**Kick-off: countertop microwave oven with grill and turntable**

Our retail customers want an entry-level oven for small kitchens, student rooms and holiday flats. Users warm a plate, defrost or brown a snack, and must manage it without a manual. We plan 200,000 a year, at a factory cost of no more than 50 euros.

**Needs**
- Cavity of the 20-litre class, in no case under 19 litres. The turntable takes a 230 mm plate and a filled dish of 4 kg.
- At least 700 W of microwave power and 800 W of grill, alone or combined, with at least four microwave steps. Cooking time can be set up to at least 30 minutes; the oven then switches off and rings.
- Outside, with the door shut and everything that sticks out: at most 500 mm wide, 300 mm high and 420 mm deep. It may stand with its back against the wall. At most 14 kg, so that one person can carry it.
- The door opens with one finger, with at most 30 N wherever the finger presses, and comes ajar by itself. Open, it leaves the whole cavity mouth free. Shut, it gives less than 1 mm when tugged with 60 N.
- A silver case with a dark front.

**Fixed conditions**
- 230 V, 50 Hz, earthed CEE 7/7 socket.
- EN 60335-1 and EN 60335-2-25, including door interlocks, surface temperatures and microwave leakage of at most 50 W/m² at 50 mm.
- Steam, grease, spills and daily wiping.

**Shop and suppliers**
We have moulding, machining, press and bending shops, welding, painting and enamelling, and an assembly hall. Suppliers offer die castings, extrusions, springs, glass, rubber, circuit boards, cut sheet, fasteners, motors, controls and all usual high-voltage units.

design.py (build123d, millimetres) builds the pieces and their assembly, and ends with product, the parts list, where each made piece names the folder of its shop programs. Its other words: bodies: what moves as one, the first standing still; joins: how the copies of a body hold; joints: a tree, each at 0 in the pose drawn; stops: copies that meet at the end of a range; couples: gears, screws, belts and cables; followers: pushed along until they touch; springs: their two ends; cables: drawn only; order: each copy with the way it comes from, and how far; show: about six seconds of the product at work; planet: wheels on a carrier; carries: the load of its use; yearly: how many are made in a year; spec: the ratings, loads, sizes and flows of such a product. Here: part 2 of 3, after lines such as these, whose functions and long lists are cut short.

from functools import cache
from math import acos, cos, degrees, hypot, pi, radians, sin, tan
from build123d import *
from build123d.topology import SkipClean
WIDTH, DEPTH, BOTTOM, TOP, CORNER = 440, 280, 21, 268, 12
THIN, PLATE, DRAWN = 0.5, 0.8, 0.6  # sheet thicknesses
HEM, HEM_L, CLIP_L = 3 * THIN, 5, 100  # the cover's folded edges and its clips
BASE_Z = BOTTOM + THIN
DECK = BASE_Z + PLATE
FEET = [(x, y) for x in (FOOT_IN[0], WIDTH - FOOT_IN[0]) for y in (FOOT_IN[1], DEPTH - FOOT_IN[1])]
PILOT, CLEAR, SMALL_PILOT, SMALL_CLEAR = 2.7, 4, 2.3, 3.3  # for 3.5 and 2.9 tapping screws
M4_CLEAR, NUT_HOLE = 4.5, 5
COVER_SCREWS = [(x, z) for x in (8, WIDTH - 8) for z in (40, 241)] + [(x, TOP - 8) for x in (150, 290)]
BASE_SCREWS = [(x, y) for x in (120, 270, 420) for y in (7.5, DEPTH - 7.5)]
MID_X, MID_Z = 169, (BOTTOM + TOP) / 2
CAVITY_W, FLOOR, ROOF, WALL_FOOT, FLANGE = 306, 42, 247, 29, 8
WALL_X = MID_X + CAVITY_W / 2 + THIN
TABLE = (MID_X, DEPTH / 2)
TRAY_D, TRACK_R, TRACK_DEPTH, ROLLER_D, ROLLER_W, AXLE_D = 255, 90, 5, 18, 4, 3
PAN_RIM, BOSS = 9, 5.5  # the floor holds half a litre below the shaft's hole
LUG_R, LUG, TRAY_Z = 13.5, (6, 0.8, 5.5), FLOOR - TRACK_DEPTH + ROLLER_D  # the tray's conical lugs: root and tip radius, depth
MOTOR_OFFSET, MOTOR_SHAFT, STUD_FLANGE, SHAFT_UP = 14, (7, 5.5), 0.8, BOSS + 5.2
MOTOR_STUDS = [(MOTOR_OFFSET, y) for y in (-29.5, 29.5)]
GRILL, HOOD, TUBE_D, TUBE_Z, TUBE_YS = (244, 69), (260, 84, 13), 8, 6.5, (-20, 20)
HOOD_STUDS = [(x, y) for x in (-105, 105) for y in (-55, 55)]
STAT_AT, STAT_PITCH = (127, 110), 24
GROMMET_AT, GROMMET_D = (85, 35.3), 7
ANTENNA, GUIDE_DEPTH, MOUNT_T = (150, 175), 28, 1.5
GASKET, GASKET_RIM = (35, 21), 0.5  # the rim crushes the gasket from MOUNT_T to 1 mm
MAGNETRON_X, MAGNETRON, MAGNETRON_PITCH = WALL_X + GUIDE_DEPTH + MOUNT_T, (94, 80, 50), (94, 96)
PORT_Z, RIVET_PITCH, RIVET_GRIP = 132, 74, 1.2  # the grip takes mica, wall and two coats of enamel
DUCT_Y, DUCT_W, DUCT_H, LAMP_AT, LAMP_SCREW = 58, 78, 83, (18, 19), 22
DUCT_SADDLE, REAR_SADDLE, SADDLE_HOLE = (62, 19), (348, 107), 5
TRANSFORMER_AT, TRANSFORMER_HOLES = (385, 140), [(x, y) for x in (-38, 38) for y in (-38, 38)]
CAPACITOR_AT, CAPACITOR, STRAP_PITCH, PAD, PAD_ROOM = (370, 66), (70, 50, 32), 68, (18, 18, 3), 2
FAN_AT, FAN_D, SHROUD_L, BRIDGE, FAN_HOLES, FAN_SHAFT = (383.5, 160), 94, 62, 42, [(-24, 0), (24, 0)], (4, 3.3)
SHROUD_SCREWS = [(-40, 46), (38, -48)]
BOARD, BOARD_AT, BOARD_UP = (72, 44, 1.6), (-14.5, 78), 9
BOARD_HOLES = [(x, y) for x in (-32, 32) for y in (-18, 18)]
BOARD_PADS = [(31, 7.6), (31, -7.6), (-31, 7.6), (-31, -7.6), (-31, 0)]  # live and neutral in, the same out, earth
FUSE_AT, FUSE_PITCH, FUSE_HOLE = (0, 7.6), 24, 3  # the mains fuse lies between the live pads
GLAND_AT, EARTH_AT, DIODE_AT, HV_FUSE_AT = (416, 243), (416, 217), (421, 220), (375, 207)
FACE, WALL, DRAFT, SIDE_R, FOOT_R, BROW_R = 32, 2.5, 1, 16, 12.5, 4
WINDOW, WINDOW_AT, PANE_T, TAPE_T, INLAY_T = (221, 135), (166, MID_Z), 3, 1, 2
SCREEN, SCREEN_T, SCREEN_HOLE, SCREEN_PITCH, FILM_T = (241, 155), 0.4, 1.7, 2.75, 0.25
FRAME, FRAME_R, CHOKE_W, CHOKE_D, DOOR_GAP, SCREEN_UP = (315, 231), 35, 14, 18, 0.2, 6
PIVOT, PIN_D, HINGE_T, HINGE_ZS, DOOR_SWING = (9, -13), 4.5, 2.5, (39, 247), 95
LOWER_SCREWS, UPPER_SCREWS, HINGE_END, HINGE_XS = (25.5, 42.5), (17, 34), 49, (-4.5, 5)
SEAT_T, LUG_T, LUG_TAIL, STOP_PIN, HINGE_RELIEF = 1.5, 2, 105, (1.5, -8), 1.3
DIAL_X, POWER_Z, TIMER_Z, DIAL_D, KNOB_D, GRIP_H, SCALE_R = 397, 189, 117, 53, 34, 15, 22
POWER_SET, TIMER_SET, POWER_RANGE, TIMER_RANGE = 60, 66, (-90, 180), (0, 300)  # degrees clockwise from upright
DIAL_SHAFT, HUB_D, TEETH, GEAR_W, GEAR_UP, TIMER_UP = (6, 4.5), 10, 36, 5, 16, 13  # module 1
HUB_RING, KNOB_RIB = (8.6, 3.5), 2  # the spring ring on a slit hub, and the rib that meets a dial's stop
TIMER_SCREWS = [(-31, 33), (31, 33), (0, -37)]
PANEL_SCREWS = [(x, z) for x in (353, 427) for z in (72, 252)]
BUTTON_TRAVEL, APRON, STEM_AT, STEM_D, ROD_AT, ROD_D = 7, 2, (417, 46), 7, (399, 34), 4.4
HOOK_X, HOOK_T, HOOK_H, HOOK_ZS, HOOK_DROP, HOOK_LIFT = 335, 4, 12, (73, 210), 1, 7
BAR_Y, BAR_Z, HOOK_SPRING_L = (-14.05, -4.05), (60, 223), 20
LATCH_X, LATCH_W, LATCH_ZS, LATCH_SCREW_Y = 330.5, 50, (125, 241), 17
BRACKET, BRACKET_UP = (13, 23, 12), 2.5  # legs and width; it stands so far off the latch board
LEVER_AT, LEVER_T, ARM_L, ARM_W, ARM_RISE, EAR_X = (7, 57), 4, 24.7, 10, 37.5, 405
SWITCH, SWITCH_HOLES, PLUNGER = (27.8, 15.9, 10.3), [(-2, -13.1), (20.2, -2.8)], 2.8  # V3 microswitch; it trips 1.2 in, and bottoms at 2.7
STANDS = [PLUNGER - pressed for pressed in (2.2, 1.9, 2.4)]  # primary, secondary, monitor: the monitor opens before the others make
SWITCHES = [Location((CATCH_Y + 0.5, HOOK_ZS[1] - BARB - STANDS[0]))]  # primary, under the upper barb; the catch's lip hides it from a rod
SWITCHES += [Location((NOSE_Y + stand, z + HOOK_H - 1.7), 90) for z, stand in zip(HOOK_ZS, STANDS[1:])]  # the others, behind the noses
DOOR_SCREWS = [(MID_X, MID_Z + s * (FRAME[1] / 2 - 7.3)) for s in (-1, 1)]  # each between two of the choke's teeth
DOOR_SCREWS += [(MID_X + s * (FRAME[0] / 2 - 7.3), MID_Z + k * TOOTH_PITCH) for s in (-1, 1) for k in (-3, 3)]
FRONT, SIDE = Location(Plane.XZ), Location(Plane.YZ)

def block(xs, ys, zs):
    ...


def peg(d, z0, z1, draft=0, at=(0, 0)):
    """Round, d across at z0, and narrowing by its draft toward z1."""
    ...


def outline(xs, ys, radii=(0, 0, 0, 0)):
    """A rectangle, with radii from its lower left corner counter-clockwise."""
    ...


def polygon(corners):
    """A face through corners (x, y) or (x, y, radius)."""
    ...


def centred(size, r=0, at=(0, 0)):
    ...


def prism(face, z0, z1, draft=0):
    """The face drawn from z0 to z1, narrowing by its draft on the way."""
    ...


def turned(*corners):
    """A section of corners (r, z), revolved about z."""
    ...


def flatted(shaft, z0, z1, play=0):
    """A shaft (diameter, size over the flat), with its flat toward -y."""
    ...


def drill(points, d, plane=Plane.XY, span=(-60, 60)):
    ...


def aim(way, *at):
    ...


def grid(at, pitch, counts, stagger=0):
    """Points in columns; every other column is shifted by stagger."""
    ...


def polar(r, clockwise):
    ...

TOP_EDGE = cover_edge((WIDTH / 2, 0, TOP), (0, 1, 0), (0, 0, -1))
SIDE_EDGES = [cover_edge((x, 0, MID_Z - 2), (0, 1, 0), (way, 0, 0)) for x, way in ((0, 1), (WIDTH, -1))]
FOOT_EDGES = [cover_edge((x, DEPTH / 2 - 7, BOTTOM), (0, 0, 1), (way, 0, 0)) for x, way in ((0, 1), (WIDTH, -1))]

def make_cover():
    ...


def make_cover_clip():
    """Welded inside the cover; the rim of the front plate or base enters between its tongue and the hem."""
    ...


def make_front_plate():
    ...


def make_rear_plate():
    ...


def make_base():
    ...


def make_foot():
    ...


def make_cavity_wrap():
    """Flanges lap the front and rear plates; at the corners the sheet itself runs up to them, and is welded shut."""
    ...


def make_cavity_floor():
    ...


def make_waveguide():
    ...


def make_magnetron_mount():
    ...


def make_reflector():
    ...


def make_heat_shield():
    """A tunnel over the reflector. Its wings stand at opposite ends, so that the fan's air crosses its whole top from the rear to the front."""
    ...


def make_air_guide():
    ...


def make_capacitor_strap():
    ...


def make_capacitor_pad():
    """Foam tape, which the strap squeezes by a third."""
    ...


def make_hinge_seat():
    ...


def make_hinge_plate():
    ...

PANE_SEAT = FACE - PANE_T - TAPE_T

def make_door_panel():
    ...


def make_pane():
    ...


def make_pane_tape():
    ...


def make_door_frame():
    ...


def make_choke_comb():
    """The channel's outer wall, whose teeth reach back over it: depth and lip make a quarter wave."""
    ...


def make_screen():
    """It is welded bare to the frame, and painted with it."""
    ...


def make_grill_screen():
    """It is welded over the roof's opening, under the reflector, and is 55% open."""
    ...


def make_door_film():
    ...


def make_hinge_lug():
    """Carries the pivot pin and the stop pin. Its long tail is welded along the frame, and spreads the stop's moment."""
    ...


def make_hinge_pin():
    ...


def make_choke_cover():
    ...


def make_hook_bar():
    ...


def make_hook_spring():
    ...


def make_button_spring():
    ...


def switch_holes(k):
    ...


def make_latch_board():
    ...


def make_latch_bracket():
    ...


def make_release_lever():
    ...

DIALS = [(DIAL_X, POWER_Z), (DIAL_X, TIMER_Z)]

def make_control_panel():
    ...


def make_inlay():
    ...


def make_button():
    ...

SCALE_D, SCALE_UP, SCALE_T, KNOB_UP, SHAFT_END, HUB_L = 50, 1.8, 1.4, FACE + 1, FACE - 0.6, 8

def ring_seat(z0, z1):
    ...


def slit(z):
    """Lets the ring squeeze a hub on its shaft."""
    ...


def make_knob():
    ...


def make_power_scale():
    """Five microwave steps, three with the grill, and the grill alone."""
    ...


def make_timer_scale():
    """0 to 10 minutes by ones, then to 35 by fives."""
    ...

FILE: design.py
def gear():
    """Involute teeth of module 1 on a rim and web."""
    pitch = TEETH / 2
    base = pitch * cos(radians(20))
    roll = lambda r: degrees(tan(acos(min(base / r, 1))) - acos(min(base / r, 1)))
    flank = [(r, degrees((pi / 4 - 0.08) / pitch) + roll(pitch) - roll(r)) for r in (pitch - 1.25, pitch, pitch + 1)]
    with BuildPart() as p:
        with BuildSketch():
            with BuildLine():
                for a in range(0, 360, 360 // TEETH):
                    for s in (-1, 1):
                        ThreePointArc(*[polar(r, a + s * half) for r, half in flank])
                    Line(polar(flank[2][0], a - flank[2][1]), polar(flank[2][0], a + flank[2][1]))
                    Line(polar(flank[0][0], a + flank[0][1]), polar(flank[0][0], a + 360 / TEETH - flank[0][1]))
            make_face()
        extrude(amount=GEAR_W)
        add(peg(TEETH - 7, 0, GEAR_W - 2.5, DRAFT), mode=Mode.SUBTRACT)
    return p.part


def make_power_gear():
    with BuildPart() as p:
        top = SHAFT_END - GEAR_UP
        add(gear())
        add([peg(HUB_D, GEAR_W, top - 6.5, DRAFT), flatted(DIAL_SHAFT, top - 6.5, top)])
        add([peg(5.5, 0, top - 8.5, DRAFT), peg(2.8, 0, top - 2, DRAFT, (0, 0.6))], mode=Mode.SUBTRACT)
    return p.part


def make_coupling_gear():
    with BuildPart() as p:
        add(gear())
        add(peg(HUB_D, GEAR_W - 2.5, -2, DRAFT))
        add(flatted(DIAL_SHAFT, -2, GEAR_W, -0.06), mode=Mode.SUBTRACT)
    return p.part


# ---------------------------------------------------------------- fan and turntable

def shroud_notch():
    """The way out for the motor's wires."""
    return prism(outline((-5, 5), (-FAN_D / 2 - 9, -FAN_D / 2 + 2)), 0, 14, 3)


def make_fan_shroud():
    with BuildPart() as p:
        bore = FAN_D + 6
        add(peg(bore + 4, 0, SHROUD_L, 0.5))
        add(prism(centred((BOARD[0], 70), 4, (BOARD_AT[0], BOARD_AT[1] - 12)), 0, 2))
        add(prism(centred((22, 26), 5, (SHROUD_SCREWS[1][0] - 5, SHROUD_SCREWS[1][1] + 7)), 0, 2))
        add(peg(bore, 0, BRIDGE, 0.5), mode=Mode.SUBTRACT)
        add(peg(bore - 1.2, BRIDGE, SHROUD_L, -0.5), mode=Mode.SUBTRACT)
        add(prism(centred((bore + 4, 22)), BRIDGE, BRIDGE + 3) & peg(bore + 1, 0, SHROUD_L))
        add([peg(7.4, 2, 13, DRAFT, xy) for xy in SHROUD_SCREWS])
        posts = [(BOARD_AT[0] + x, BOARD_AT[1] + y) for x, y in BOARD_HOLES]
        add([peg(6.2, 2, BOARD_UP, DRAFT, xy) for xy in posts])
        add([peg(SMALL_PILOT + 0.1, BOARD_UP, 0, 0.6, xy) for xy in posts] + [peg(PILOT + 0.2, 13, 0, 0.6, xy) for xy in SHROUD_SCREWS], mode=Mode.SUBTRACT)
        drill([(0, 0)], 8)
        drill(FAN_HOLES, SMALL_CLEAR)
        add(shroud_notch(), mode=Mode.SUBTRACT)
        add(prism(outline((-24, 24), (-FAN_D, -FAN_D / 4)), SHROUD_L, BRIDGE + 6, 3), mode=Mode.SUBTRACT)  # spills air down on the transformer
    return p.part


BLADES, BLADE_PITCH, FAN_HUB, IMPELLER_UP = 6, 22, 26, 13


def blade(under=0.7, over=0.7):
    """One blade's plan, between two pitched planes."""
    plan = prism(polygon([(FAN_HUB / 2 - 3, -5), (FAN_D / 2 - 3, -16, 7), (FAN_D / 2 + 1.5, 0, 25), (FAN_D / 2 - 3, 16, 7), (FAN_HUB / 2 - 3, 5)]), -20, 20)
    return plan & block((0, 60), (-60, 60), (-under, over)).rotate(Axis.X, BLADE_PITCH)


def make_impeller():
    with BuildPart() as p:
        add(peg(FAN_HUB, -4, 8, DRAFT))
        with PolarLocations(0, BLADES):
            add(blade())
        add(peg(FAN_HUB - 3.6, -4, 6, DRAFT), mode=Mode.SUBTRACT)
        add([ring_seat(-0.5, 6), peg(HUB_RING[0] + 0.6, 6, HUB_RING[1] - 0.5, DRAFT)])
        add([flatted(FAN_SHAFT, -0.5, 6, -0.06), slit(-0.5)], mode=Mode.SUBTRACT)
    return p.part


def make_filter_board():
    with BuildPart() as p:
        add(prism(centred(BOARD[:2]), 0, BOARD[2]))
        drill(BOARD_HOLES, 3.2)
        drill(BOARD_PADS, 1.3)
        drill(grid(FUSE_AT, (FUSE_PITCH, 0), (2, 1)), FUSE_HOLE)
    return p.part


COUPLER_ZS, LOBE_R, RING_R = (BOSS + 0.7, TRAY_Z - FLOOR - 0.5), 21, TRACK_R - ROLLER_W / 2 - 1.3


def make_coupler():
    """A cone that centres the tray's lugs and roofs the floor's hole, with six ridges that the lugs slide off."""
    with BuildPart() as p:
        (low, top), brow = COUPLER_ZS, LUG_R - LUG[0] - 0.1
        add(turned((0, low), (LUG_R - LUG[1], low), (LUG_R - LUG[1] - 0.1, low + 0.8), (brow, top), (0, top)))
        ridge = polygon([(-2.1, low), (2.1, low), (0.6, top, 0.5), (-0.6, top, 0.5)])
        lobe = prism(ridge, 0, LOBE_R).moved(FRONT) & turned((0, low), (LOBE_R, low), (LOBE_R, low + 1.6), (LOBE_R - 3, top), (0, top))
        with PolarLocations(0, 6):
            add(lobe)
        add(turned((5.6, low), (9.6, low), (9.5, low + 0.6), (5.7, low + 3.6)), mode=Mode.SUBTRACT)
        add(flatted(MOTOR_SHAFT, 0, SHAFT_UP, 0.2), mode=Mode.SUBTRACT)
    return p.part


def make_roller_ring(staked=True):
    with BuildPart() as p:
        inner, outer, guide = TRACK_R - ROLLER_W / 2 - 0.3, TRACK_R + ROLLER_W / 2 + 0.3, TRACK_R - 10
        add(turned((guide, 1.5 - ROLLER_D / 2), (guide + 1.6, 1.5 - ROLLER_D / 2), (guide + 1.8, -1.4), (RING_R, -1.4), (RING_R, 1.4), (guide - 0.05, 1.4), (guide - 0.1, 0)))
        head = peg(1.6 * AXLE_D, outer, outer + 1) if staked else peg(AXLE_D, outer, outer + 1.6 ** 2)
        with PolarLocations(0, 6):
            add([block((inner - 3, inner), (-3, 3), (-1.4, 1.4)), (peg(AXLE_D, inner, outer) + head).moved(SIDE)])
    return p.part


def make_roller():
    r, w = ROLLER_D / 2, ROLLER_W / 2
    return turned((AXLE_D / 2 + 0.12, -w), (r, -w, 1), (r, w, 1), (AXLE_D / 2 + 0.12, w))


# ---------------------------------------------------------------- bought units

TAB = 8  # length of the push-on tabs, 4.8 x 0.8
TABS = {"timer": [(x, 40, -28 - TAB) for x in (-20, -10, 0, 10, 20)],  # live, run, microwave, grill, neutral
        "switch": [(23 + TAB, -10, 5), (8, -SWITCH[1] - TAB + 2, 5)], "thermostat": [(0, -8 - TAB, 7), (0, 8 + TAB, 7)],
        "lamp": [(-5, 0, 10 + TAB), (5, 0, 10 + TAB)], "table motor": [(39 + TAB, -5, -13), (39 + TAB, 5, -13)],
        "fan motor": [(-17 - TAB, -28, -10), (17 + TAB, -28, -10)], "capacitor": [(35 + TAB, -11, 16), (35 + TAB, 11, 16)],
        "magnetron": [(-6, -43 - TAB, 66), (6, -43 - TAB, 66)],
        "transformer": [(-12, -52 - TAB, 22), (12, -52 - TAB, 22), (-15, 52 + TAB, 56), (10, 52 + TAB, 56), (20, 52 + TAB, 56)]}


def tabs(tips, way):
    add([block((-2.4, 2.4), (-0.4, 0.4), (-TAB - 2, 0)).moved(Location(Plane(tip, z_dir=way))) for tip in tips])


def make_tray():
    with BuildPart() as p:
        r = TRAY_D / 2
        add(turned((0, 0), (r - 18, 0, 12), (r, 11), (r, 15, 1.5), (r - 4, 15, 1.5), (r - 20, 5, 10), (0, 5)))
        add([Pos(*polar(LUG_R, a)) * turned((0, 0), (0, -LUG[2]), (LUG[1], -LUG[2]), (LUG[0], 0)) for a in (30, 150, 270)])
    return p.part


def make_table_motor():
    with BuildPart() as p:
        add(peg(50, 0, -16, at=(MOTOR_OFFSET, 0)))
        add(prism(centred((10, 69), 4.9, (MOTOR_OFFSET, 0)), 0, -1))
        drill(MOTOR_STUDS, SMALL_CLEAR)
        drill([(0, 0)], MOTOR_SHAFT[0] + 0.1, span=(-8, 0))
        tabs(TABS["table motor"], (1, 0, 0))
    return p.part


def make_table_shaft():
    floor = STUD_FLANGE + DRAWN
    return peg(MOTOR_SHAFT[0], -8, floor + BOSS) + flatted(MOTOR_SHAFT, floor + BOSS, floor + SHAFT_UP)


def make_stud():  # ISO 13918 PT
    return peg(4.5, 0, STUD_FLANGE) + peg(3, 0, -6)


def make_ring(outside, bore, h):
    return peg(outside, 0, h) - peg(bore, 0, h)


def make_fan_motor():
    with BuildPart() as p:
        add(prism(outline((-29, 29), (-22, 22), [3] * 4), -8, -22))
        add(prism(outline((-17, 17), (-42, -22), [2] * 4), -4, -26))
        add([peg(18, -2, -28), *[peg(7, 0, -8, at=xy) for xy in FAN_HOLES]])
        drill(FAN_HOLES, 3, span=(-8, 0))
        drill([(0, 0)], FAN_SHAFT[0] + 0.1, span=(-24, 0))
        tabs(TABS["fan motor"][:1], (-1, 0, 0))
        tabs(TABS["fan motor"][1:], (1, 0, 0))
    return p.part


def make_fan_rotor():
    return peg(FAN_SHAFT[0], -24, 9) + flatted(FAN_SHAFT, 9, IMPELLER_UP + 6)


def make_timer():
    with BuildPart() as p:
        add(prism(outline((-27, 27), (-30, 48), [4] * 4), 0, -28))
        add([peg(10, 0, -2, at=xy) for xy in TIMER_SCREWS] + [block((-5, 5), (-37, -28), (0, -2))])
        add(turned((0, -41), (23, -41, 8), (23, -30), (4, -30), (4, -28), (0, -28)))  # the bell
        add([peg(7.4, -2, -28, at=xy) for xy in TIMER_SCREWS], mode=Mode.SUBTRACT)
        drill(TIMER_SCREWS, CLEAR)
        drill([(0, 0), (0, TEETH)], DIAL_SHAFT[0] + 0.1, span=(-10, 0))
        tabs(TABS["timer"], (0, 0, -1))
    return p.part


def make_timer_shaft():
    return peg(DIAL_SHAFT[0], -10, 8) + flatted(DIAL_SHAFT, 8, SHAFT_END - TIMER_UP)


def make_regulator_shaft():
    return peg(DIAL_SHAFT[0], -10, 1) + flatted(DIAL_SHAFT, 1, GEAR_UP + GEAR_W - TIMER_UP)

def make_switch():
    with BuildPart() as p:
        add(prism(outline((-4.8, SWITCH[0] - 4.8), (-SWITCH[1], 0), [2] * 4), 0, SWITCH[2]))
        drill(SWITCH_HOLES, 3.1)
        add(block((-1.5, 1.5), (-4.5, 0), (2.95, 7.35)), mode=Mode.SUBTRACT)
        tabs(TABS["switch"][:1], (1, 0, 0))
        tabs(TABS["switch"][1:], (0, -1, 0))
    return p.part


def make_plunger():
    return prism(outline((-1.4, 1.4), (-4.6, 0), (0, 0, 0.6, 0.6)), 3.05, 7.25)


def make_magnetron():
    with BuildPart() as p:
        w, h, d = MAGNETRON
        add(prism(centred([s + 12 for s in MAGNETRON_PITCH], 6), 0, 1.2))
        add(prism(centred((w, h)), 0, d))
        add([block((-w, w), (3 - h / 2, h / 2 - 3), (z, z + 3.5)) for z in range(12, 40, 5)], mode=Mode.SUBTRACT)  # between the fins
        add([peg(42, 0, d), prism(centred((70, 70), 8), d, d + 32), block((-12, 12), (-43, -30), (58, 74))])
        add([peg(GASKET[1], 0, -MOUNT_T), peg(15, 0, -24)])  # the antenna
        drill(grid((0, 0), MAGNETRON_PITCH, (2, 2)), CLEAR)
        add(block((-18, 18), (h / 2 - 6, h / 2), (18, 32)))
        seats = [aim((0, 1, 0), s * STAT_PITCH / 2, h / 2, 25) for s in (-1, 1)]  # for the thermostat's ears
        add([peg(6.5, 0, STUD_FLANGE).moved(at) for at in seats])
        add([peg(3, -5, STUD_FLANGE).moved(at) for at in seats], mode=Mode.SUBTRACT)
        tabs(TABS["magnetron"], (0, -1, 0))
    return p.part


def make_transformer():
    with BuildPart() as p:
        add([prism(centred((94, 92), 4), 0, 2), block((-45, 45), (-30, 30), (2, 76))])
        add([prism(centred((58, 104), 7), *zs) for zs in ((14, 34), (40, 64))])
        add([peg(7, 0, 4.5, at=xy) for xy in TRANSFORMER_HOLES])
        drill(TRANSFORMER_HOLES, 4)
        tabs(TABS["transformer"][:2], (0, -1, 0))
        tabs(TABS["transformer"][2:], (0, 1, 0))
    return p.part


def make_capacitor():
    with BuildPart() as p:
        length, h, d = CAPACITOR
        with BuildSketch(Plane.YZ), Locations((0, d / 2)):
            SlotOverall(h, d)
        extrude(amount=length / 2, both=True)
        tabs(TABS["capacitor"], (1, 0, 0))
    return p.part


DIODE_TIP = (0, 11, 38)


def make_diode():
    """It stands on its earthed lug; the hot lead is in free air, 15 mm or more from any metal."""
    with BuildPart() as p:
        y, top = DIODE_TIP[1:]
        add([peg(8, 0, 0.8), block((-1, 1), (3, y + 0.6), (0, 0.8)), peg(1.2, 0, top, at=(0, y)), prism(centred((7, 7), at=(0, y)), 9, 31)])
        drill([(0, 0)], 4.3)
    return p.part


def make_mains_fuse():
    """In a covered holder, whose barbed pegs snap into the filter board."""
    with BuildPart() as p:
        r = FUSE_HOLE / 2
        add(prism(centred((36, 9), 1), 0, 11))
        add([Pos(s * FUSE_PITCH / 2, 0) * turned((0, 0), (0, -4.8), (0.8, -4.8), (r + 0.4, -1.8), (r - 0.2, -1.8), (r - 0.2, 0)) for s in (-1, 1)])
    return p.part


def make_hv_fuse():
    return peg(11, -30, 30, at=(-12, 5.5)).moved(SIDE) + block((-4, 4), (-12, 0), (0, 5)) + peg(8, 0, 11) - peg(PILOT, 0, 10)


STAT_EARS = STUD_FLANGE + 0.6


def make_thermostat():
    with BuildPart() as p:
        add([peg(16, 0, 10), prism(centred((STAT_PITCH + 7, 7), 3.4), STUD_FLANGE, STAT_EARS)])
        drill(grid((0, 0), (STAT_PITCH, 0), (2, 1)), SMALL_CLEAR)
        tabs(TABS["thermostat"][:1], (0, -1, 0))
        tabs(TABS["thermostat"][1:], (0, 1, 0))
    return p.part


def make_lamp():
    with BuildPart() as p:
        add([turned((0, -48), (11, -48, 10), (11, 10), (0, 10)), prism(outline((-13, LAMP_SCREW + 5), (-13, 13), (12, 5, 5, 12)), 0, 1.2)])
        drill([(LAMP_SCREW, 0)], M4_CLEAR)
        tabs(TABS["lamp"], (0, 0, 1))
    return p.part

TUBE_END, TUBE_PLAY = HOOD[0] / 2 + 14, 0.8  # the hood grows more than the quartz


def make_grill_tube():
    r, e, groove = TUBE_D / 2, HOOD[0] / 2, -HOOD[0] / 2 - TUBE_PLAY
    return turned((0, -TUBE_END), (1, -TUBE_END), (1, -e - 6), (r, -e - 6), (r, groove - 0.75), (3, groove - 0.75), (3, groove), (r, groove),
                  (r, e), (r + 0.7, e), (r + 0.7, e + 6), (1, e + 6), (1, TUBE_END), (0, TUBE_END))


def make_tube_clip():
    return peg(12, 0, 0.7) - peg(6, 0, 0.7) - block((-2.6, 2.6), (-7, 0), (0, 0.7))


def make_mica():
    with BuildPart() as p:
        add(prism(centred((RIVET_PITCH + 12, 50), 5), 0, 0.4))
        drill(grid((0, 0), (RIVET_PITCH, 0), (2, 1)), 4)
    return p.part


def make_push_rivet():
    return turned((0, -1.2), (3.5, -1.2), (3.5, 0), (1.5, 0), (1.5, RIVET_GRIP), (2.1, RIVET_GRIP), (1, 4), (0, 4))


def make_saddle():
    with BuildPart() as p:
        r = SADDLE_HOLE / 2
        add(prism((centred((14, 14), 2, (0, 7)) - centred((11, 10.5), 1, (0, 7.25))).face(), -3, 3).moved(FRONT))
        add(turned((0, 0), (0, -5), (1.2, -5), (r + 0.4, -1.1), (r - 0.2, -1.1), (r - 0.2, 0)))
    return p.part


def make_grommet():
    r = GROMMET_D / 2
    return turned((2.6, -2), (r + 1.3, -2, 0.7), (r + 1.3, -THIN), (r, -THIN), (r, 0), (r + 1.3, 0), (r + 1.3, 1.5, 0.7), (2.6, 1.5))


def make_gland():
    with BuildPart() as p:
        with BuildSketch():
            RegularPolygon(7.5, 6, major_radius=False, rotation=30)
        extrude(amount=3.5)
        add(turned((0, -8), (6, -8), (6, 5.5), (8.4, 5.5), (8.4, 17), (6, 22), (0, 22)))
        drill([(0, 0)], 6.6)
    return p.part


def make_plug():  # CEE 7/7, pins 4.8 at 19
    return turned((0, -30), (6, -30), (18, -10), (18, 17), (0, 17)) + [peg(4.8, 17, 36, at=(x, 0)) for x in (-9.5, 9.5)]


def make_nut(d, across, h):
    with BuildPart() as p:
        with BuildSketch():
            RegularPolygon(across / 2, 6, major_radius=False, rotation=30)
        extrude(amount=h)
        drill([(0, 0)], d)
    return p.part


def make_weld_nut():  # DIN 928
    return prism(centred((7, 7), 0.5), 0, 3.2) - peg(4, 0, 3.2)


def make_flange_nut():
    return make_ring(7.8, 3, 0.8) + make_nut(3, 5.5, 4)


@cache
def make_screw(d, length, tapping=True):
    tip = [(0.1 * d, -length), (d / 2, 0.8 * d - length)] if tapping else [(d / 2, -length)]
    return turned((0, -length), *tip, (d / 2, 0), (0.95 * d, 0), (0.95 * d, 0.45 * d), (0.6 * d, 0.8 * d), (0, 0.8 * d))


# ---------------------------------------------------------------- places

def front(x, z, up=0, clockwise=0):
    return Pos(x, -up, z) * FRONT * Rot(Z=-clockwise)


REAR = PLATE - DEPTH
ON_ROOF = Pos(*TABLE, ROOF + THIN)
ON_LATCH = Pos(X=LATCH_X) * SIDE
AT_MAGNETRON = Pos(MAGNETRON_X, *ANTENNA) * SIDE
AT_TABLE_MOTOR = Pos(*TABLE, FLOOR - DRAWN - STUD_FLANGE)
AT_TRANSFORMER = Pos(*TRANSFORMER_AT, DECK)
AT_TIMER = front(DIAL_X, TIMER_Z, TIMER_UP)
AT_SHROUD = front(*FAN_AT, REAR)
AT_FAN_MOTOR = AT_SHROUD * Pos(Z=BRIDGE)
AT_BOARD = AT_SHROUD * Pos(*BOARD_AT, BOARD_UP)
AT_CAPACITOR = front(*CAPACITOR_AT, REAR)
AT_DUCT = Pos(WALL_X, DUCT_Y, ANTENNA[1])
AT_LAMP = AT_DUCT * Pos(*LAMP_AT, (DUCT_H + DRAWN) / 2)
AT_STATS = [ON_ROOF * Pos(*STAT_AT) * Rot(Z=90), AT_MAGNETRON * Pos(0, MAGNETRON[1] / 2, 25) * Rot(X=-90)]
AT_ROOF_STUDS = [ON_ROOF * Pos(*xy) for xy in HOOD_STUDS] + [AT_STATS[0] * Pos(s * STAT_PITCH / 2, 0) for s in (-1, 1)]
AT_SADDLES = [AT_DUCT * Pos(*DUCT_SADDLE) * Rot(X=a) * Pos(Z=(DUCT_H + DRAWN) / 2) for a in (0, 180)] + [front(*REAR_SADDLE, REAR, 90)]
AT_WELD_NUTS = [Pos(*xy, DECK + PLATE) for xy in sorted(BASE_SCREWS, key=lambda xy: xy[1])] + [front(*xz, REAR) for xz in COVER_SCREWS]
AT_WELD_NUTS.append(AT_LAMP * aim((0, 0, -1), LAMP_SCREW, 0, -DRAWN))
AT_CLIPS = [TOP_EDGE * Pos(X=s * CLIP_L) for s in (-1, 1)] + SIDE_EDGES + FOOT_EDGES
AT_PLUNGERS = [ON_LATCH * at * Pos(Y=stand) for at, stand in zip(SWITCHES, STANDS)]
AT_TUBES = [ON_ROOF * Pos(0, y, TUBE_Z) * SIDE for y in TUBE_YS]
AT_MICA = Pos(WALL_X - THIN - 0.4, ANTENNA[0], PORT_Z) * SIDE
AT_RING = Pos(*TABLE, TRAY_Z - ROLLER_D / 2)
AT_ROLLERS = [AT_RING * Rot(Z=a) * Pos(X=TRACK_R) * SIDE for a in range(0, 360, 60)]
AT_HINGES = [Pos(PIVOT[0], 0, z) for z in HINGE_ZS]
AT_LUGS = [Pos(*PIVOT, HINGE_ZS[0] - 0.3 - LUG_T), Pos(*PIVOT, HINGE_ZS[1] + HINGE_T)]  # the door hangs on the upper plate
HOOK_SPRING_AT = (HOOK_X, sum(BAR_Y) / 2, BAR_Z[1])
PLUG_AT = (260, 400, 18)

if __name__ == "__main__":
    screw, long, small = make_screw(3.5, 9.5), make_screw(3.5, 13), make_screw(2.9, 9.5)
    ring, washer, nut = make_ring(HUB_RING[0] + 1, *HUB_RING), make_ring(8, 4.3, 0.5), make_nut(4, 7, 3.2)
    foot, knob, seat, hinge, pin, roller = make_foot(), make_knob(), make_hinge_seat(), make_hinge_plate(), make_hinge_pin(), make_roller()
    clip, bracket, m4 = make_cover_clip(), make_latch_bracket(), make_screw(4, 8, False)
    assembly = Compound(children=[
        Pos(*TABLE) * make_cavity_wrap(),  # Cavity wrap-1
        Pos(*TABLE, FLOOR) * make_cavity_floor(),  # Cavity floor-1
        FRONT * make_front_plate(),  # Front plate-1
        Pos(Y=DEPTH) * FRONT * make_rear_plate(),  # Rear plate-1
        Pos(WALL_X, *ANTENNA) * SIDE * make_waveguide(),  # Waveguide-1
        Pos(WALL_X + GUIDE_DEPTH, *ANTENNA) * SIDE * make_magnetron_mount(),  # Magnetron mount-1
        ON_ROOF * make_grill_screen(),  # Grill screen-1
        ON_ROOF * make_reflector(),  # Grill reflector-1
        ON_ROOF * make_heat_shield(),  # Heat shield-1
        *[at * Pos(Z=STUD_FLANGE) * Rot(X=180) * make_stud() for at in AT_ROOF_STUDS],  # Roof stud
        *[at * Pos(Z=z) * make_flange_nut() for at, z in zip(AT_ROOF_STUDS, [2 * THIN] * 4 + [STAT_EARS] * 2)],  # Roof nut
        AT_DUCT * make_air_guide(),  # Air guide-1
        *[at * seat for at in AT_HINGES],  # Hinge seat
        Pos(Z=BASE_Z) * make_base(),  # Base-1
        *[Pos(*xy) * foot for xy in FEET],  # Foot
        Pos() * make_cover(),  # Cover-1
        *[at * clip for at in AT_CLIPS],  # Cover clip
        *[at * hinge for at in AT_HINGES],  # Hinge plate
        FRONT * make_door_panel(),  # Door panel-1
        front(0, 0, PANE_SEAT) * make_pane_tape(),  # Pane tape-1
        front(0, 0, FACE - PANE_T) * make_pane(),  # Pane-1
        front(MID_X, MID_Z) * make_door_frame(),  # Door frame-1
        *[front(MID_X, MID_Z, 0, turn) * make_choke_comb() for turn in (0, 180)],  # Choke comb
        front(MID_X, MID_Z, SCREEN_UP) * make_screen(),  # Screen-1
        front(MID_X, MID_Z, SCREEN_UP - PLATE - FILM_T) * make_door_film(),  # Door film-1
        *[at * make_hinge_lug() for at in AT_LUGS],  # Hinge lug
        *[at * Pos(*xy) * way * pin for at, way in zip(AT_LUGS, (Pos(), Pos(Z=LUG_T) * Rot(X=180))) for xy in ((0, 0), STOP_PIN)],  # Hinge pin
        FRONT * make_choke_cover(),  # Choke cover-1
        Pos(X=HOOK_X) * SIDE * make_hook_bar(),  # Hook bar-1
        Pos(HOOK_SPRING_AT) * make_hook_spring(),  # Hook spring-1
        ON_LATCH * make_latch_board(),  # Latch board-1
        *[Pos(LATCH_X + BRACKET_UP, PLATE, z) * bracket for z in LATCH_ZS],  # Latch bracket
        *[ON_LATCH * at * make_switch() for at in SWITCHES[:2]],  # Door switch
        *[at * make_plunger() for at in AT_PLUNGERS[:2]],  # Switch plunger
        ON_LATCH * SWITCHES[2] * make_switch(),  # Monitor switch-1
        AT_PLUNGERS[2] * make_plunger(),  # Monitor plunger-1
        Pos(0, *LEVER_AT) * FRONT * make_release_lever(),  # Release lever-1
        FRONT * make_control_panel(),  # Control panel-1
        front(0, 0, FACE - INLAY_T) * make_inlay(),  # Panel inlay-1
        FRONT * make_button(),  # Door button-1
        front(*STEM_AT, APRON) * make_button_spring(),  # Button spring-1
        front(*STEM_AT, -0.8) * make_ring(9, 4.3, 0.8),  # Button washer-1
        front(DIAL_X, POWER_Z, KNOB_UP, POWER_SET) * knob,  # Knob-1
        front(DIAL_X, TIMER_Z, KNOB_UP, TIMER_SET) * knob,  # Knob-2
        front(DIAL_X, POWER_Z, KNOB_UP + SCALE_UP, POWER_SET) * make_power_scale(),  # Power scale-1
        front(DIAL_X, TIMER_Z, KNOB_UP + SCALE_UP, TIMER_SET) * make_timer_scale(),  # Timer scale-1
        front(DIAL_X, POWER_Z, GEAR_UP, POWER_SET) * make_power_gear(),  # Power gear-1
        front(DIAL_X, POWER_Z - TEETH, GEAR_UP, 180 / TEETH - POWER_SET) * make_coupling_gear(),  # Coupling gear-1
        AT_TIMER * make_timer(),  # Timer-1
        front(DIAL_X, TIMER_Z, TIMER_UP, TIMER_SET) * make_timer_shaft(),  # Timer shaft-1
        front(DIAL_X, POWER_Z - TEETH, TIMER_UP, 180 / TEETH - POWER_SET) * make_regulator_shaft(),  # Regulator shaft-1
        AT_MAGNETRON * make_magnetron(),  # Magnetron-1
        AT_MAGNETRON * Pos(Z=GASKET_RIM - MOUNT_T) * make_ring(*GASKET, MOUNT_T - GASKET_RIM),  # Magnetron gasket-1
        AT_TRANSFORMER * make_transformer(),  # Transformer-1
        AT_CAPACITOR * make_capacitor(),  # Capacitor-1
        AT_CAPACITOR * make_capacitor_strap(),  # Capacitor strap-1
        AT_CAPACITOR * Pos(Z=CAPACITOR[2] + PAD_ROOM - PAD[2]) * make_capacitor_pad(),  # Capacitor pad-1
        Pos(*DIODE_AT, DECK) * make_diode(),  # Diode-1
        Pos(*HV_FUSE_AT, DECK) * make_hv_fuse(),  # High-voltage fuse-1
        AT_SHROUD * make_fan_shroud(),  # Fan shroud-1
        AT_FAN_MOTOR * make_fan_motor(),  # Fan motor-1
        AT_FAN_MOTOR * make_fan_rotor(),  # Fan rotor-1
        AT_FAN_MOTOR * Pos(Z=IMPELLER_UP) * make_impeller(),  # Impeller-1
        *[at * ring for at in (*[front(*xz, KNOB_UP - HUB_L) for xz in DIALS], AT_FAN_MOTOR * Pos(Z=IMPELLER_UP - 0.5))],  # Hub ring
        AT_BOARD * make_filter_board(),  # Filter board-1
        AT_BOARD * Pos(*FUSE_AT, BOARD[2]) * make_mains_fuse(),  # Mains fuse-1
        AT_LAMP * make_lamp(),  # Lamp-1
        *[at * make_thermostat() for at in AT_STATS],  # Thermostat
        *[at * make_grill_tube() for at in AT_TUBES],  # Grill tube
        *[at * Pos(Z=-HOOD[0] / 2 - TUBE_PLAY - 0.72) * make_tube_clip() for at in AT_TUBES],  # Tube clip
        AT_MICA * make_mica(),  # Waveguide cover-1
        *[AT_MICA * Pos(s * RIVET_PITCH / 2, 0) * make_push_rivet() for s in (-1, 1)],  # Push rivet

        AT_TABLE_MOTOR * make_table_motor(),  # Turntable motor-1
        AT_TABLE_MOTOR * make_table_shaft(),  # Turntable shaft-1
        Pos(*TABLE, FLOOR) * make_coupler(),  # Coupler-1
        AT_RING * make_roller_ring(),  # Roller ring-1
        *[at * roller for at in AT_ROLLERS],  # Roller
        Pos(*TABLE, TRAY_Z) * make_tray(),  # Glass tray-1
        front(*GLAND_AT, -DEPTH) * Rot(X=180) * make_gland(),  # Cord gland-1
        front(*GLAND_AT, REAR) * make_nut(12, 18, 6),  # Gland nut-1
        Pos(PLUG_AT) * Rot(Y=-90) * make_plug(),  # Mains plug-1
        *[at * make_saddle() for at in AT_SADDLES],  # Wire saddle
        Pos(WALL_X, *GROMMET_AT) * SIDE * make_grommet(),  # Grommet-1
        front(*EARTH_AT, -DEPTH) * Rot(X=180) * m4,  # Earth screw-1
        *[at * washer for at in (front(*EARTH_AT, REAR), Pos(*DIODE_AT, DECK + 0.8))],  # Serrated washer
        front(*EARTH_AT, REAR + 0.5) * nut,  # Earth nut-1
        Pos(*DIODE_AT, DECK + 1.3) * nut,  # Diode nut-1
        *[aim((0, 1, 0), x, DEPTH + THIN, z) * m4 for x, z in COVER_SCREWS],  # Cover screw
        *[aim((0, 0, -1), *xy, BASE_Z) * m4 for xy in BASE_SCREWS],  # Base screw
        *[at * make_weld_nut() for at in AT_WELD_NUTS],  # Weld nut
        *[AT_TRANSFORMER * aim((0, 0, -1), *xy, -PLATE) * make_screw(4, 6, False) for xy in TRANSFORMER_HOLES],  # Transformer screw
        *[AT_MAGNETRON * Pos(*xy, 1.2) * screw for xy in grid((0, 0), MAGNETRON_PITCH, (2, 2))],  # Magnetron screw
        *[aim((0, 1, 0), x, DEPTH, z) * screw for x, z in grid(CAPACITOR_AT, (0, STRAP_PITCH), (1, 2))],  # Strap screw
        *[AT_SHROUD * aim((0, 0, -1), *xy, -PLATE) * long for xy in SHROUD_SCREWS],  # Shroud screw
        *[aim((0, 1, 0), x, PLATE, z) * long for x, z in PANEL_SCREWS],  # Panel screw
        *[ON_LATCH * Pos(LATCH_SCREW_Y, z, BRACKET_UP + SEAT_T + WALL) * screw for z in LATCH_ZS],  # Latch screw
        *[AT_TIMER * aim((0, 0, -1), *xy, -2) * long for xy in TIMER_SCREWS],  # Timer screw
        aim((0, 1, 0), STEM_AT[0], 0.8, STEM_AT[1]) * long,  # Button screw-1
        aim((0, 0, -1), *DIODE_AT, BASE_Z) * m4,  # Diode screw-1
        aim((0, 0, -1), *HV_FUSE_AT, BASE_Z) * screw,  # Holder screw-1
        *[aim((0, 1, 0), x, PLATE + 1.5 - CHOKE_D, z) * small for x, z in DOOR_SCREWS],  # Door screw
        *[AT_BOARD * Pos(*xy, BOARD[2]) * small for xy in BOARD_HOLES],  # Board screw
        *[AT_FAN_MOTOR * Pos(*xy, 3) * make_screw(3, 8, False) for xy in FAN_HOLES],  # Fan screw
        *[ON_LATCH * Pos(*xy, SWITCH[2]) * make_screw(2.9, 16) for xy in switch_holes(1)],  # Switch screw
        *[AT_STATS[1] * Pos(s * STAT_PITCH / 2, 0, STAT_EARS) * make_screw(3, 4, False) for s in (-1, 1)],  # Yoke screw
        *[AT_TABLE_MOTOR * Pos(*xy) * make_stud() for xy in MOTOR_STUDS],  # Motor stud
        *[AT_TABLE_MOTOR * aim((0, 0, -1), *xy, -1) * make_nut(3, 5.5, 4) for xy in MOTOR_STUDS],  # Motor nut
        AT_LAMP * Pos(LAMP_SCREW, 0, 1.2) * make_screw(4, 6, False),  # Lamp screw-1
        *[AT_HINGES[0] * aim((0, 0, -1), 0, y, -SEAT_T) * screw for y in LOWER_SCREWS],  # Hinge screw
        *[AT_HINGES[1] * Pos(0, y, HINGE_T) * screw for y in UPPER_SCREWS],  # Hinge screw
    ])

# ---------------------------------------------------------------- harness

def tips(place, points):
    return [tuple((place * Pos(p)).position) for p in points]


def wire(colour, *points, d=2.4):
    ways = [Vector(b) - Vector(a) for a, b in zip(points[:1] + points, points[1:] + points[-1:])]
    return {"d": d, "finish": f"{colour} plastic", "through": [["frame", p, tuple(w.normalized())] for p, w in zip(points, ways)]}


def saddled(k, x, z=0):
    """Two points of a wire through a saddle, so far off its middle."""
    return sorted(tips(AT_SADDLES[k], [(x, y, 7 + z) for y in (-6, 6)]), key=sum)


def grommeted(side):
    return [(WALL_X + x, GROMMET_AT[0] + 1.25 * side, GROMMET_AT[1]) for x in (8, 0, -6)]


def harness():
    l_in, n_in, l_out, n_out, pe = tips(AT_BOARD, [(*xy, BOARD[2]) for xy in BOARD_PADS])
    live, run, microwave, grill, neutral = tips(AT_TIMER, TABS["timer"])
    primary, secondary, monitor = [tips(ON_LATCH * at, TABS["switch"]) for at in SWITCHES]
    roof_stat, tube_stat = [tips(at, TABS["thermostat"]) for at in AT_STATS]
    lamp, fan, table = tips(AT_LAMP, TABS["lamp"]), tips(AT_FAN_MOTOR, TABS["fan motor"]), tips(AT_TABLE_MOTOR, TABS["table motor"])
    p1, p2, high, f1, f2 = tips(AT_TRANSFORMER, TABS["transformer"])
    capacitor, cathode = tips(AT_CAPACITOR, TABS["capacitor"]), tips(AT_MAGNETRON, TABS["magnetron"])
    heater = [tips(at, [(0, 0, -TUBE_END), (0, 0, TUBE_END)]) for at in AT_TUBES]
    fuse = tips(Pos(*HV_FUSE_AT, DECK), [(-30, -12, 5.5), (30, -12, 5.5)])
    cord, earth = (GLAND_AT[0], DEPTH - 12, GLAND_AT[1]), (EARTH_AT[0], DEPTH - 6, EARTH_AT[1])
    return [
        wire("black", tips(Pos(PLUG_AT), [(30, 0, 0)])[0], (370, 380, 12), (408, 335, 120), (cord[0], 322, 232), (cord[0], 304, cord[2]), (cord[0], 290, cord[2]), cord, d=6.5),
        wire("brown", cord, (413, 256, 246), (402, 256, 246), l_in), wire("blue", cord, (413, 256, 238), (402, 256, 231), n_in),
        wire("green", cord, (422, 252, 236), (420, 256, 220), earth), wire("green", pe, (342, 240, 238), (405, 240, 220), earth),
        wire("green", earth, (432, 266, 205), (437.4, 262, 175), (437.4, 260, 145), (434, 256, 110), (432, 226, 45), (*DIODE_AT, DECK + 7)),  # bonds the base
        # live: thermostats, primary switch, timer
        wire("brown", l_out, (336, 254, 250), (324, 250, 255), roof_stat[0]),
        wire("brown", roof_stat[1], (274, 242, 255), (290, 226, 255), (328, 218, 255), (405, 165, 232), tube_stat[0]),
        wire("brown", tube_stat[1], (358, 138, 232), (378, 100, 226), *saddled(0, -3.5, -2)[::-1], (366, 44, 215), (348, 32, 172), primary[1]),
        wire("brown", primary[0], (345, 54, 192), (370, 42, 168), live),
        # the monitor shorts the supply if the primary switch sticks
        wire("brown", live, (378, 40, 185), (362, 56, 226), (342, 61, 225), monitor[1]),
        wire("blue", monitor[0], (342, 46, 258), (374, 58, 238), *saddled(0, -3.5, 2), (376, 110, 236), (345, 180, 240), (336, 245, 230), n_out),
        # neutral: secondary switch
        wire("blue", n_out, (345, 238, 226), (408, 170, 238), (392, 105, 228), *saddled(0, 0, -2)[::-1], (388, 50, 212), (386, 50, 110), (348, 62, 84), secondary[1]),
        wire("blue", secondary[0], (342, 44, 116), (385, 56, 85), (397, 66, 48), p2),
        wire("blue", secondary[0], (345, 42, 120), (410, 44, 135), neutral),
        wire("red", microwave, (396, 40, 145), (376, 52, 80), (373, 66, 48), p1),
        # lamp, fan and turntable run with the timer
        wire("yellow", run, (386, 42, 180), (372, 52, 235), (342, 70, 247), lamp[0]),
        wire("blue", neutral, (412, 42, 185), (385, 56, 238), (352, 74, 246), lamp[1]),
        wire("yellow", run, (384, 46, 132), *saddled(1, -2), (358, 130, 116), (358, 190, 113), (342, 220, 111), (336, 262, 109), *saddled(2, -2), (372, 272, 105), (380, 272, 106), (378, 270, 115), (356, 258, 128), fan[0]),
        wire("blue", neutral, (402, 48, 132), *saddled(1, 2), (362, 130, 114), (361, 190, 110), (342, 222, 107), (334, 262, 105), *saddled(2, 2), (370, 274.5, 107), (384, 275, 105), (386, 272, 114), (411, 266, 128), fan[1]),
        wire("yellow", run, (378, 42, 135), (358, 62, 55), *grommeted(-1), (300, 90, 31), (240, 130, 28), table[0]),
        wire("blue", secondary[0], (350, 50, 108), (356, 72, 55), *grommeted(1), (302, 94, 31), (240, 142, 28), table[1]),
        # grill: two tubes in series, on glass-braided wire
        wire("white", grill, (405, 42, 185), (392, 52, 220), *saddled(0, 0, 2), (372, 104, 244), (335, 118, 254), heater[0][1]),
        wire("white", heater[0][0], (16, 128, 255), (16, 152, 255), heater[1][0]),
        wire("white", heater[1][1], (335, 156, 254), (382, 106, 240), *saddled(0, 3.5)[::-1], (398, 52, 220), (420, 44, 180), neutral),
        # voltage doubler and filament; the anode and the diode return through the chassis
        wire("red", high, (362, 210, 72), (336, 200, 42), (337, 195, 30), fuse[0], d=3),
        wire("red", fuse[1], (413, 199, 32), (410, 228, 44), (421, 254, 50), capacitor[0], d=3),
        wire("red", capacitor[1], (422, 258, 74), (421, 238, 69), *tips(Pos(*DIODE_AT, DECK), [DIODE_TIP]), d=3),
        wire("red", capacitor[1], (422, 240, 86), (422, 175, 110), cathode[1], d=3),
        wire("red", f1, (397, 208, 90), (408, 160, 108), cathode[0], d=3), wire("red", f2, (408, 208, 90), (416, 170, 112), cathode[1], d=3),
    ]


# ---------------------------------------------------------------- product

def tapped(d, pitch, at, depth):
    return {"male": False, "d": d, "pitch": pitch, "from": at, "to": tuple(Vector(at) + Vector(depth))}


def bought(names, what, finish, material, grams, **more):
    return {name: {"bought": what, "finish": finish, "material": material, "grams": g, **more} for name, g in zip(names.split(", "), grams)}


def each(name, count=1):
    return [f"{name}-{k + 1}" for k in range(count)]


def one(names):
    return [f"{name}-1" for name in names.split(", ")]


def put(names, *path):
    return {"put": names if isinstance(names, list) else one(names), **({"path": path} if path else {})}


def group(name, *steps):
    return {"group": name, "steps": steps}


def joint(name, kind, at, axis, on="frame", **more):
    return {"name": name, "type": kind, "on": on, "moves": name, "at": tuple(at), "axis": tuple(axis), **more}


def join(how, to, names):
    return [[name, f"{to}-1", how] for name in (names if isinstance(names, list) else one(names))]


def dx(mm): return [mm, 0, 0]
def dy(mm): return [0, mm, 0]
def dz(mm): return [0, 0, mm]


SILVER, ENAMEL, DC01, GALVANISED, ACETAL = "#c4c4c4 paint", "#e6e0d2 paint", "steel DC01", "galvanised steel DX51D", "acetal (POM)"
MADE = [
    (DC01, ENAMEL, "Cavity wrap, Cavity floor, Front plate, Rear plate, Waveguide, Magnetron mount, Air guide, Hinge seat, Latch bracket"),
    ("stainless steel 430", "stainless steel", "Grill reflector"),
    (DC01, SILVER, "Cover, Cover clip"), (DC01, "black paint", "Door frame, Choke comb"), ("structural steel S355", "black paint", "Hinge lug"), ("cold-heading steel C10C", "black paint", "Hinge pin"),
    (GALVANISED, "zinc steel", "Base, Capacitor strap, Hinge plate"), ("aluminised steel DX51D", "aluminium", "Heat shield"), ("spring steel", "steel", "Hook spring, Button spring"),
    ("ABS", SILVER, "Door panel, Door button, Knob"), ("ABS V0", SILVER, "Control panel"),
    ("ABS", "black plastic", "Power scale, Timer scale"), ("acrylic", "black plastic", "Panel inlay"),
    ("PP", "black plastic", "Choke cover"), ("PP", "white plastic", "Impeller"), ("PP V0", "white plastic", "Fan shroud"),
    (ACETAL, "black plastic", "Hook bar"), (ACETAL, "white plastic", "Power gear"), ("PA6", "white plastic", "Coupling gear"),
    ("PBT-GF30 V0", "black plastic", "Latch board"), ("PA6-GF30", "black plastic", "Release lever"),
    ("PPS-GF40", "#8a6a48 plastic", "Coupler, Roller ring, Roller"), ("rubber EPDM", "black rubber", "Foot"),
    ("foam", "black foam", "Pane tape, Capacitor pad"), ("PET", "clear", "Door film"), ("FR4", "green", "Filter board"),
]
TRAITS = {"Roller ring": {"set": True}}
STANDARD = {  # machine screws without a nut have a locking patch, which is not drawn
    "TAPPING 3.5x9.5": "Magnetron screw, Strap screw, Latch screw, Hinge screw, Holder screw",
    "TAPPING 3.5x13": "Shroud screw, Panel screw, Timer screw, Button screw",
    "TAPPING 2.9x9.5": "Door screw, Board screw", "TAPPING 2.9x16": "Switch screw",
    "ISO7045 M4x8": "Cover screw, Base screw, Earth screw, Diode screw", "ISO7045 M4x6": "Transformer screw, Lamp screw",
    "ISO7045 M3x8": "Fan screw", "ISO7045 M3x4": "Yoke screw", "ISO4032 M4": "Earth nut, Diode nut", "ISO10511 M3": "Motor nut",
    "ISO7089 M4": "Button washer", "DIN6799 6": "Tube clip", "GLAND M12": "Cord gland", "ISO4035 M12x1.5": "Gland nut",
}
FAN_MOTOR, TABLE_MOTOR = "shaded-pole fan motor 230 V 18 W 2600 rpm", "synchronous gear motor 230 V 4 W 5 rpm, torque 0.3 N m"
STUD = {"finish": "copper", "material": "mild steel S235", "grams": 0.4, "threads": [{**tapped(3, 0.5, (0, 0, 0), dz(-6)), "male": True}]}
PLUNGERS = {"primary": "Switch plunger-1", "secondary": "Switch plunger-2", "monitor": "Monitor plunger-1"}
NUTS = each("Weld nut", len(AT_WELD_NUTS))
ROLLERS = [f"roller {k + 1}" for k in range(6)]

product = {
    "name": "Microwave oven with grill",
    "yearly": 200000,
    "pieces": {
        **{n: {"folder": n.lower().replace(" ", "_"), "material": m, "finish": f, **TRAITS.get(n, {})} for m, f, names in MADE for n in names.split(", ")},
        **{n: {"bought": size} for size, names in STANDARD.items() for n in names.split(", ")},
        **bought("Pane", "toughened glass 3 mm, cut to size", "clear", "glass", [500]),
        **bought("Screen", "perforated steel sheet 0.4, round holes 1.7 staggered at 2.75, cut to size", "black paint", DC01, [85]),
        **bought("Grill screen", "perforated stainless sheet 0.5, round holes 3.5 staggered at 4.5, cut to size", "stainless steel", "stainless steel 430", [42]),
        **bought("Glass tray", "borosilicate glass turntable tray 255", "clear", "glass", [620]),
        **bought("Magnetron", "magnetron 2450 MHz 800 W", "zinc steel", "steel", [750],
                 threads=[tapped(3, 0.5, (s * STAT_PITCH / 2, MAGNETRON[1] / 2 + STUD_FLANGE, 25), dy(-5.8)) for s in (-1, 1)]),
        **bought("Magnetron gasket", "knitted brass mesh RF gasket 35 x 21 x 1.5, drawn as crushed", "brass", "brass", [2]),
        **bought("Transformer", "high-voltage transformer 230 V to 2100 V and 3.3 V, 1200 VA, insulation class H 180 C", "dark grey paint", "steel", [3400],
                 threads=[tapped(4, 0.7, (*xy, 0), dz(4.5)) for xy in TRANSFORMER_HOLES]),
        **bought("Capacitor", "high-voltage capacitor 1 uF 2100 V with bleeder", "aluminium", "aluminium", [150]),
        **bought("Diode", "high-voltage diode 12 kV 350 mA with ring lug", "black plastic", "epoxy", [4]),
        **bought("High-voltage fuse", "inline fuse 5 kV 0.7 A in its holder", "white plastic", "PA6", [8]),
        **bought("Mains fuse", "ceramic time-lag fuse 6.3x32 10 A 250 V in a covered snap-in board holder", "black plastic", "PA6 V0", [8]),
        **bought("Timer, Timer shaft, Regulator shaft", "35 minute timer switch 230 V 15 A with motor, friction clutch, bell and detented power regulator that switches over between microwave and grill", "white plastic", "PBT", [170, 2, 2]),
        **bought("Door switch, Switch plunger", "microswitch V3 250 V 16 A, normally open, 1.5 N, pretravel 1.2, overtravel 1.5", "black plastic", "PBT", [6, 0.2]),
        **bought("Monitor switch, Monitor plunger", "microswitch V3 250 V 16 A, normally closed, 1.5 N, pretravel 1.2, overtravel 1.5", "black plastic", "PBT", [6, 0.2]),
        **bought("Fan motor", FAN_MOTOR, "steel", "steel", [370], threads=[tapped(3, 0.5, (*xy, 0), dz(-8)) for xy in FAN_HOLES]),
        **bought("Fan rotor", FAN_MOTOR, "steel", "steel", [4]),
        **bought("Turntable motor", TABLE_MOTOR, "zinc steel", "steel", [85]),
        **bought("Turntable shaft", TABLE_MOTOR, "white plastic", "PPS", [1]),  # a metal shaft would lead microwaves out
        **{name: {**STUD, "bought": "weld stud ISO 13918 PT M3x6"} for name in ("Motor stud", "Roof stud")},
        **bought("Roof nut", "serrated flange nut M3", "zinc steel", "steel", [0.6], threads=[tapped(3, 0.5, (0, 0, 0), dz(4))]),
        **bought("Weld nut", "square weld nut DIN 928 M4", "steel", "mild steel S235", [0.9], threads=[tapped(4, 0.7, (0, 0, 0), dz(3.2))]),
        **bought("Wire saddle", "snap-in wire saddle for a 4.8 hole", "white plastic", "PA6 V0", [0.5]),
        **bought("Grommet", "rubber grommet for a 7 mm hole", "black rubber", "rubber EPDM", [0.2]),
        **bought("Hub ring", "spring clip, compression ring for slit hubs 8.6", "blackened steel", "spring steel", [0.4]),
        **bought("Serrated washer", "serrated lock washer DIN 6798 A 4.3", "zinc steel", "spring steel", [0.1]),
        **bought("Thermostat", "bimetal thermostat cut-out 250 V 10 A 150 C", "aluminium", "aluminium", [5]),
        **bought("Lamp", "oven lamp 230 V 20 W with holder", "clear", "glass", [20]),
        **bought("Grill tube", "quartz heater tube 115 V 500 W with ceramic caps", "white", "quartz glass", [30]),
        **bought("Waveguide cover", "mica sheet 0.4, cut to size", "#b8a888", "mica", [4]),
        **bought("Push rivet", "push rivet 3 mm", "white plastic", "PPS", [0.1]),
        **bought("Mains plug", "earthed mains plug CEE 7/7 250 V 16 A", "black plastic", "PVC", [50]),
    },
    "bodies": {
        "frame": one("Cavity wrap"),
        "door": one("Door panel, Pane tape, Pane, Door frame, Screen, Door film, Choke cover") + each("Choke comb", 2) + each("Hinge lug", 2) + each("Hinge pin", 4) + each("Door screw", 6),
        "hooks": one("Hook bar"), "lever": one("Release lever"), "button": one("Door button, Button washer, Button screw"),
        **{name: [copy] for name, copy in zip([*PLUNGERS, *ROLLERS], [*PLUNGERS.values(), *each("Roller", 6)])},
        "power": one("Knob, Hub ring, Power scale, Power gear"), "regulator": one("Coupling gear, Regulator shaft"),
        "timer": ["Knob-2", "Hub ring-2"] + one("Timer scale, Timer shaft"), "fan": one("Impeller, Fan rotor") + ["Hub ring-3"],
        "turntable": one("Turntable shaft, Coupler"), "tray": one("Glass tray"), "ring": one("Roller ring"),
    },

    "joins": [
        # spot welds; the cavity's eight corners are shut with a TIG bead
        *join("weld", "Cavity wrap", one("Cavity floor, Front plate, Rear plate, Waveguide, Air guide, Grill screen") + each("Hinge seat", 2)),
        *join("weld", "Front plate", each("Latch bracket", 2)), *join("weld", "Cover", each("Cover clip", 6)),
        *join("weld", "Cavity floor", "Front plate, Rear plate"), *join("weld", "Waveguide", "Magnetron mount"), *join("weld", "Door frame", "Screen"),
        # stud and projection welds, laser seams along the combs, and TIG fillets at the lugs
        *join("weld", "Cavity floor", each("Motor stud", 2)), *join("weld", "Cavity wrap", each("Roof stud", 6)), *join("weld", "Door frame", each("Choke comb", 2) + each("Hinge lug", 2)),
        *join("weld", "Front plate", NUTS[:3]), *join("weld", "Rear plate", NUTS[3:-1]), *join("weld", "Air guide", NUTS[-1:]),
        *[[pin, f"Hinge lug-{k // 2 + 1}", "weld"] for k, pin in enumerate(each("Hinge pin", 4))],
        *join("glue", "Pane tape", "Pane, Door panel"), *join("glue", "Door frame", "Door film"), *join("glue", "Control panel", "Panel inlay"),
        *join("glue", "Knob", "Power scale"), ["Timer scale-1", "Knob-2", "glue"],
        # flats carry the torque; the rings keep the slit hubs tight
        *join("press", "Knob", "Power gear"), ["Timer shaft-1", "Knob-2", "press"], *join("press", "Impeller", "Fan rotor"),
        *[[ring, hub, "clamp"] for ring, hub in zip(each("Hub ring", 3), each("Knob", 2) + one("Impeller"))],
        *join("press", "Coupling gear", "Regulator shaft"), *join("rests", "Turntable shaft", "Coupler"),
        *join("snap", "Base", each("Foot", 4)), *join("snap", "Cavity wrap", each("Push rivet", 2) + one("Grommet")), *join("glue", "Capacitor pad", "Capacitor, Capacitor strap"),
        *join("snap", "Air guide", each("Wire saddle", 2)), *join("snap", "Rear plate", ["Wire saddle-3"]),
        *join("snap", "Filter board", "Mains fuse"),
    ],
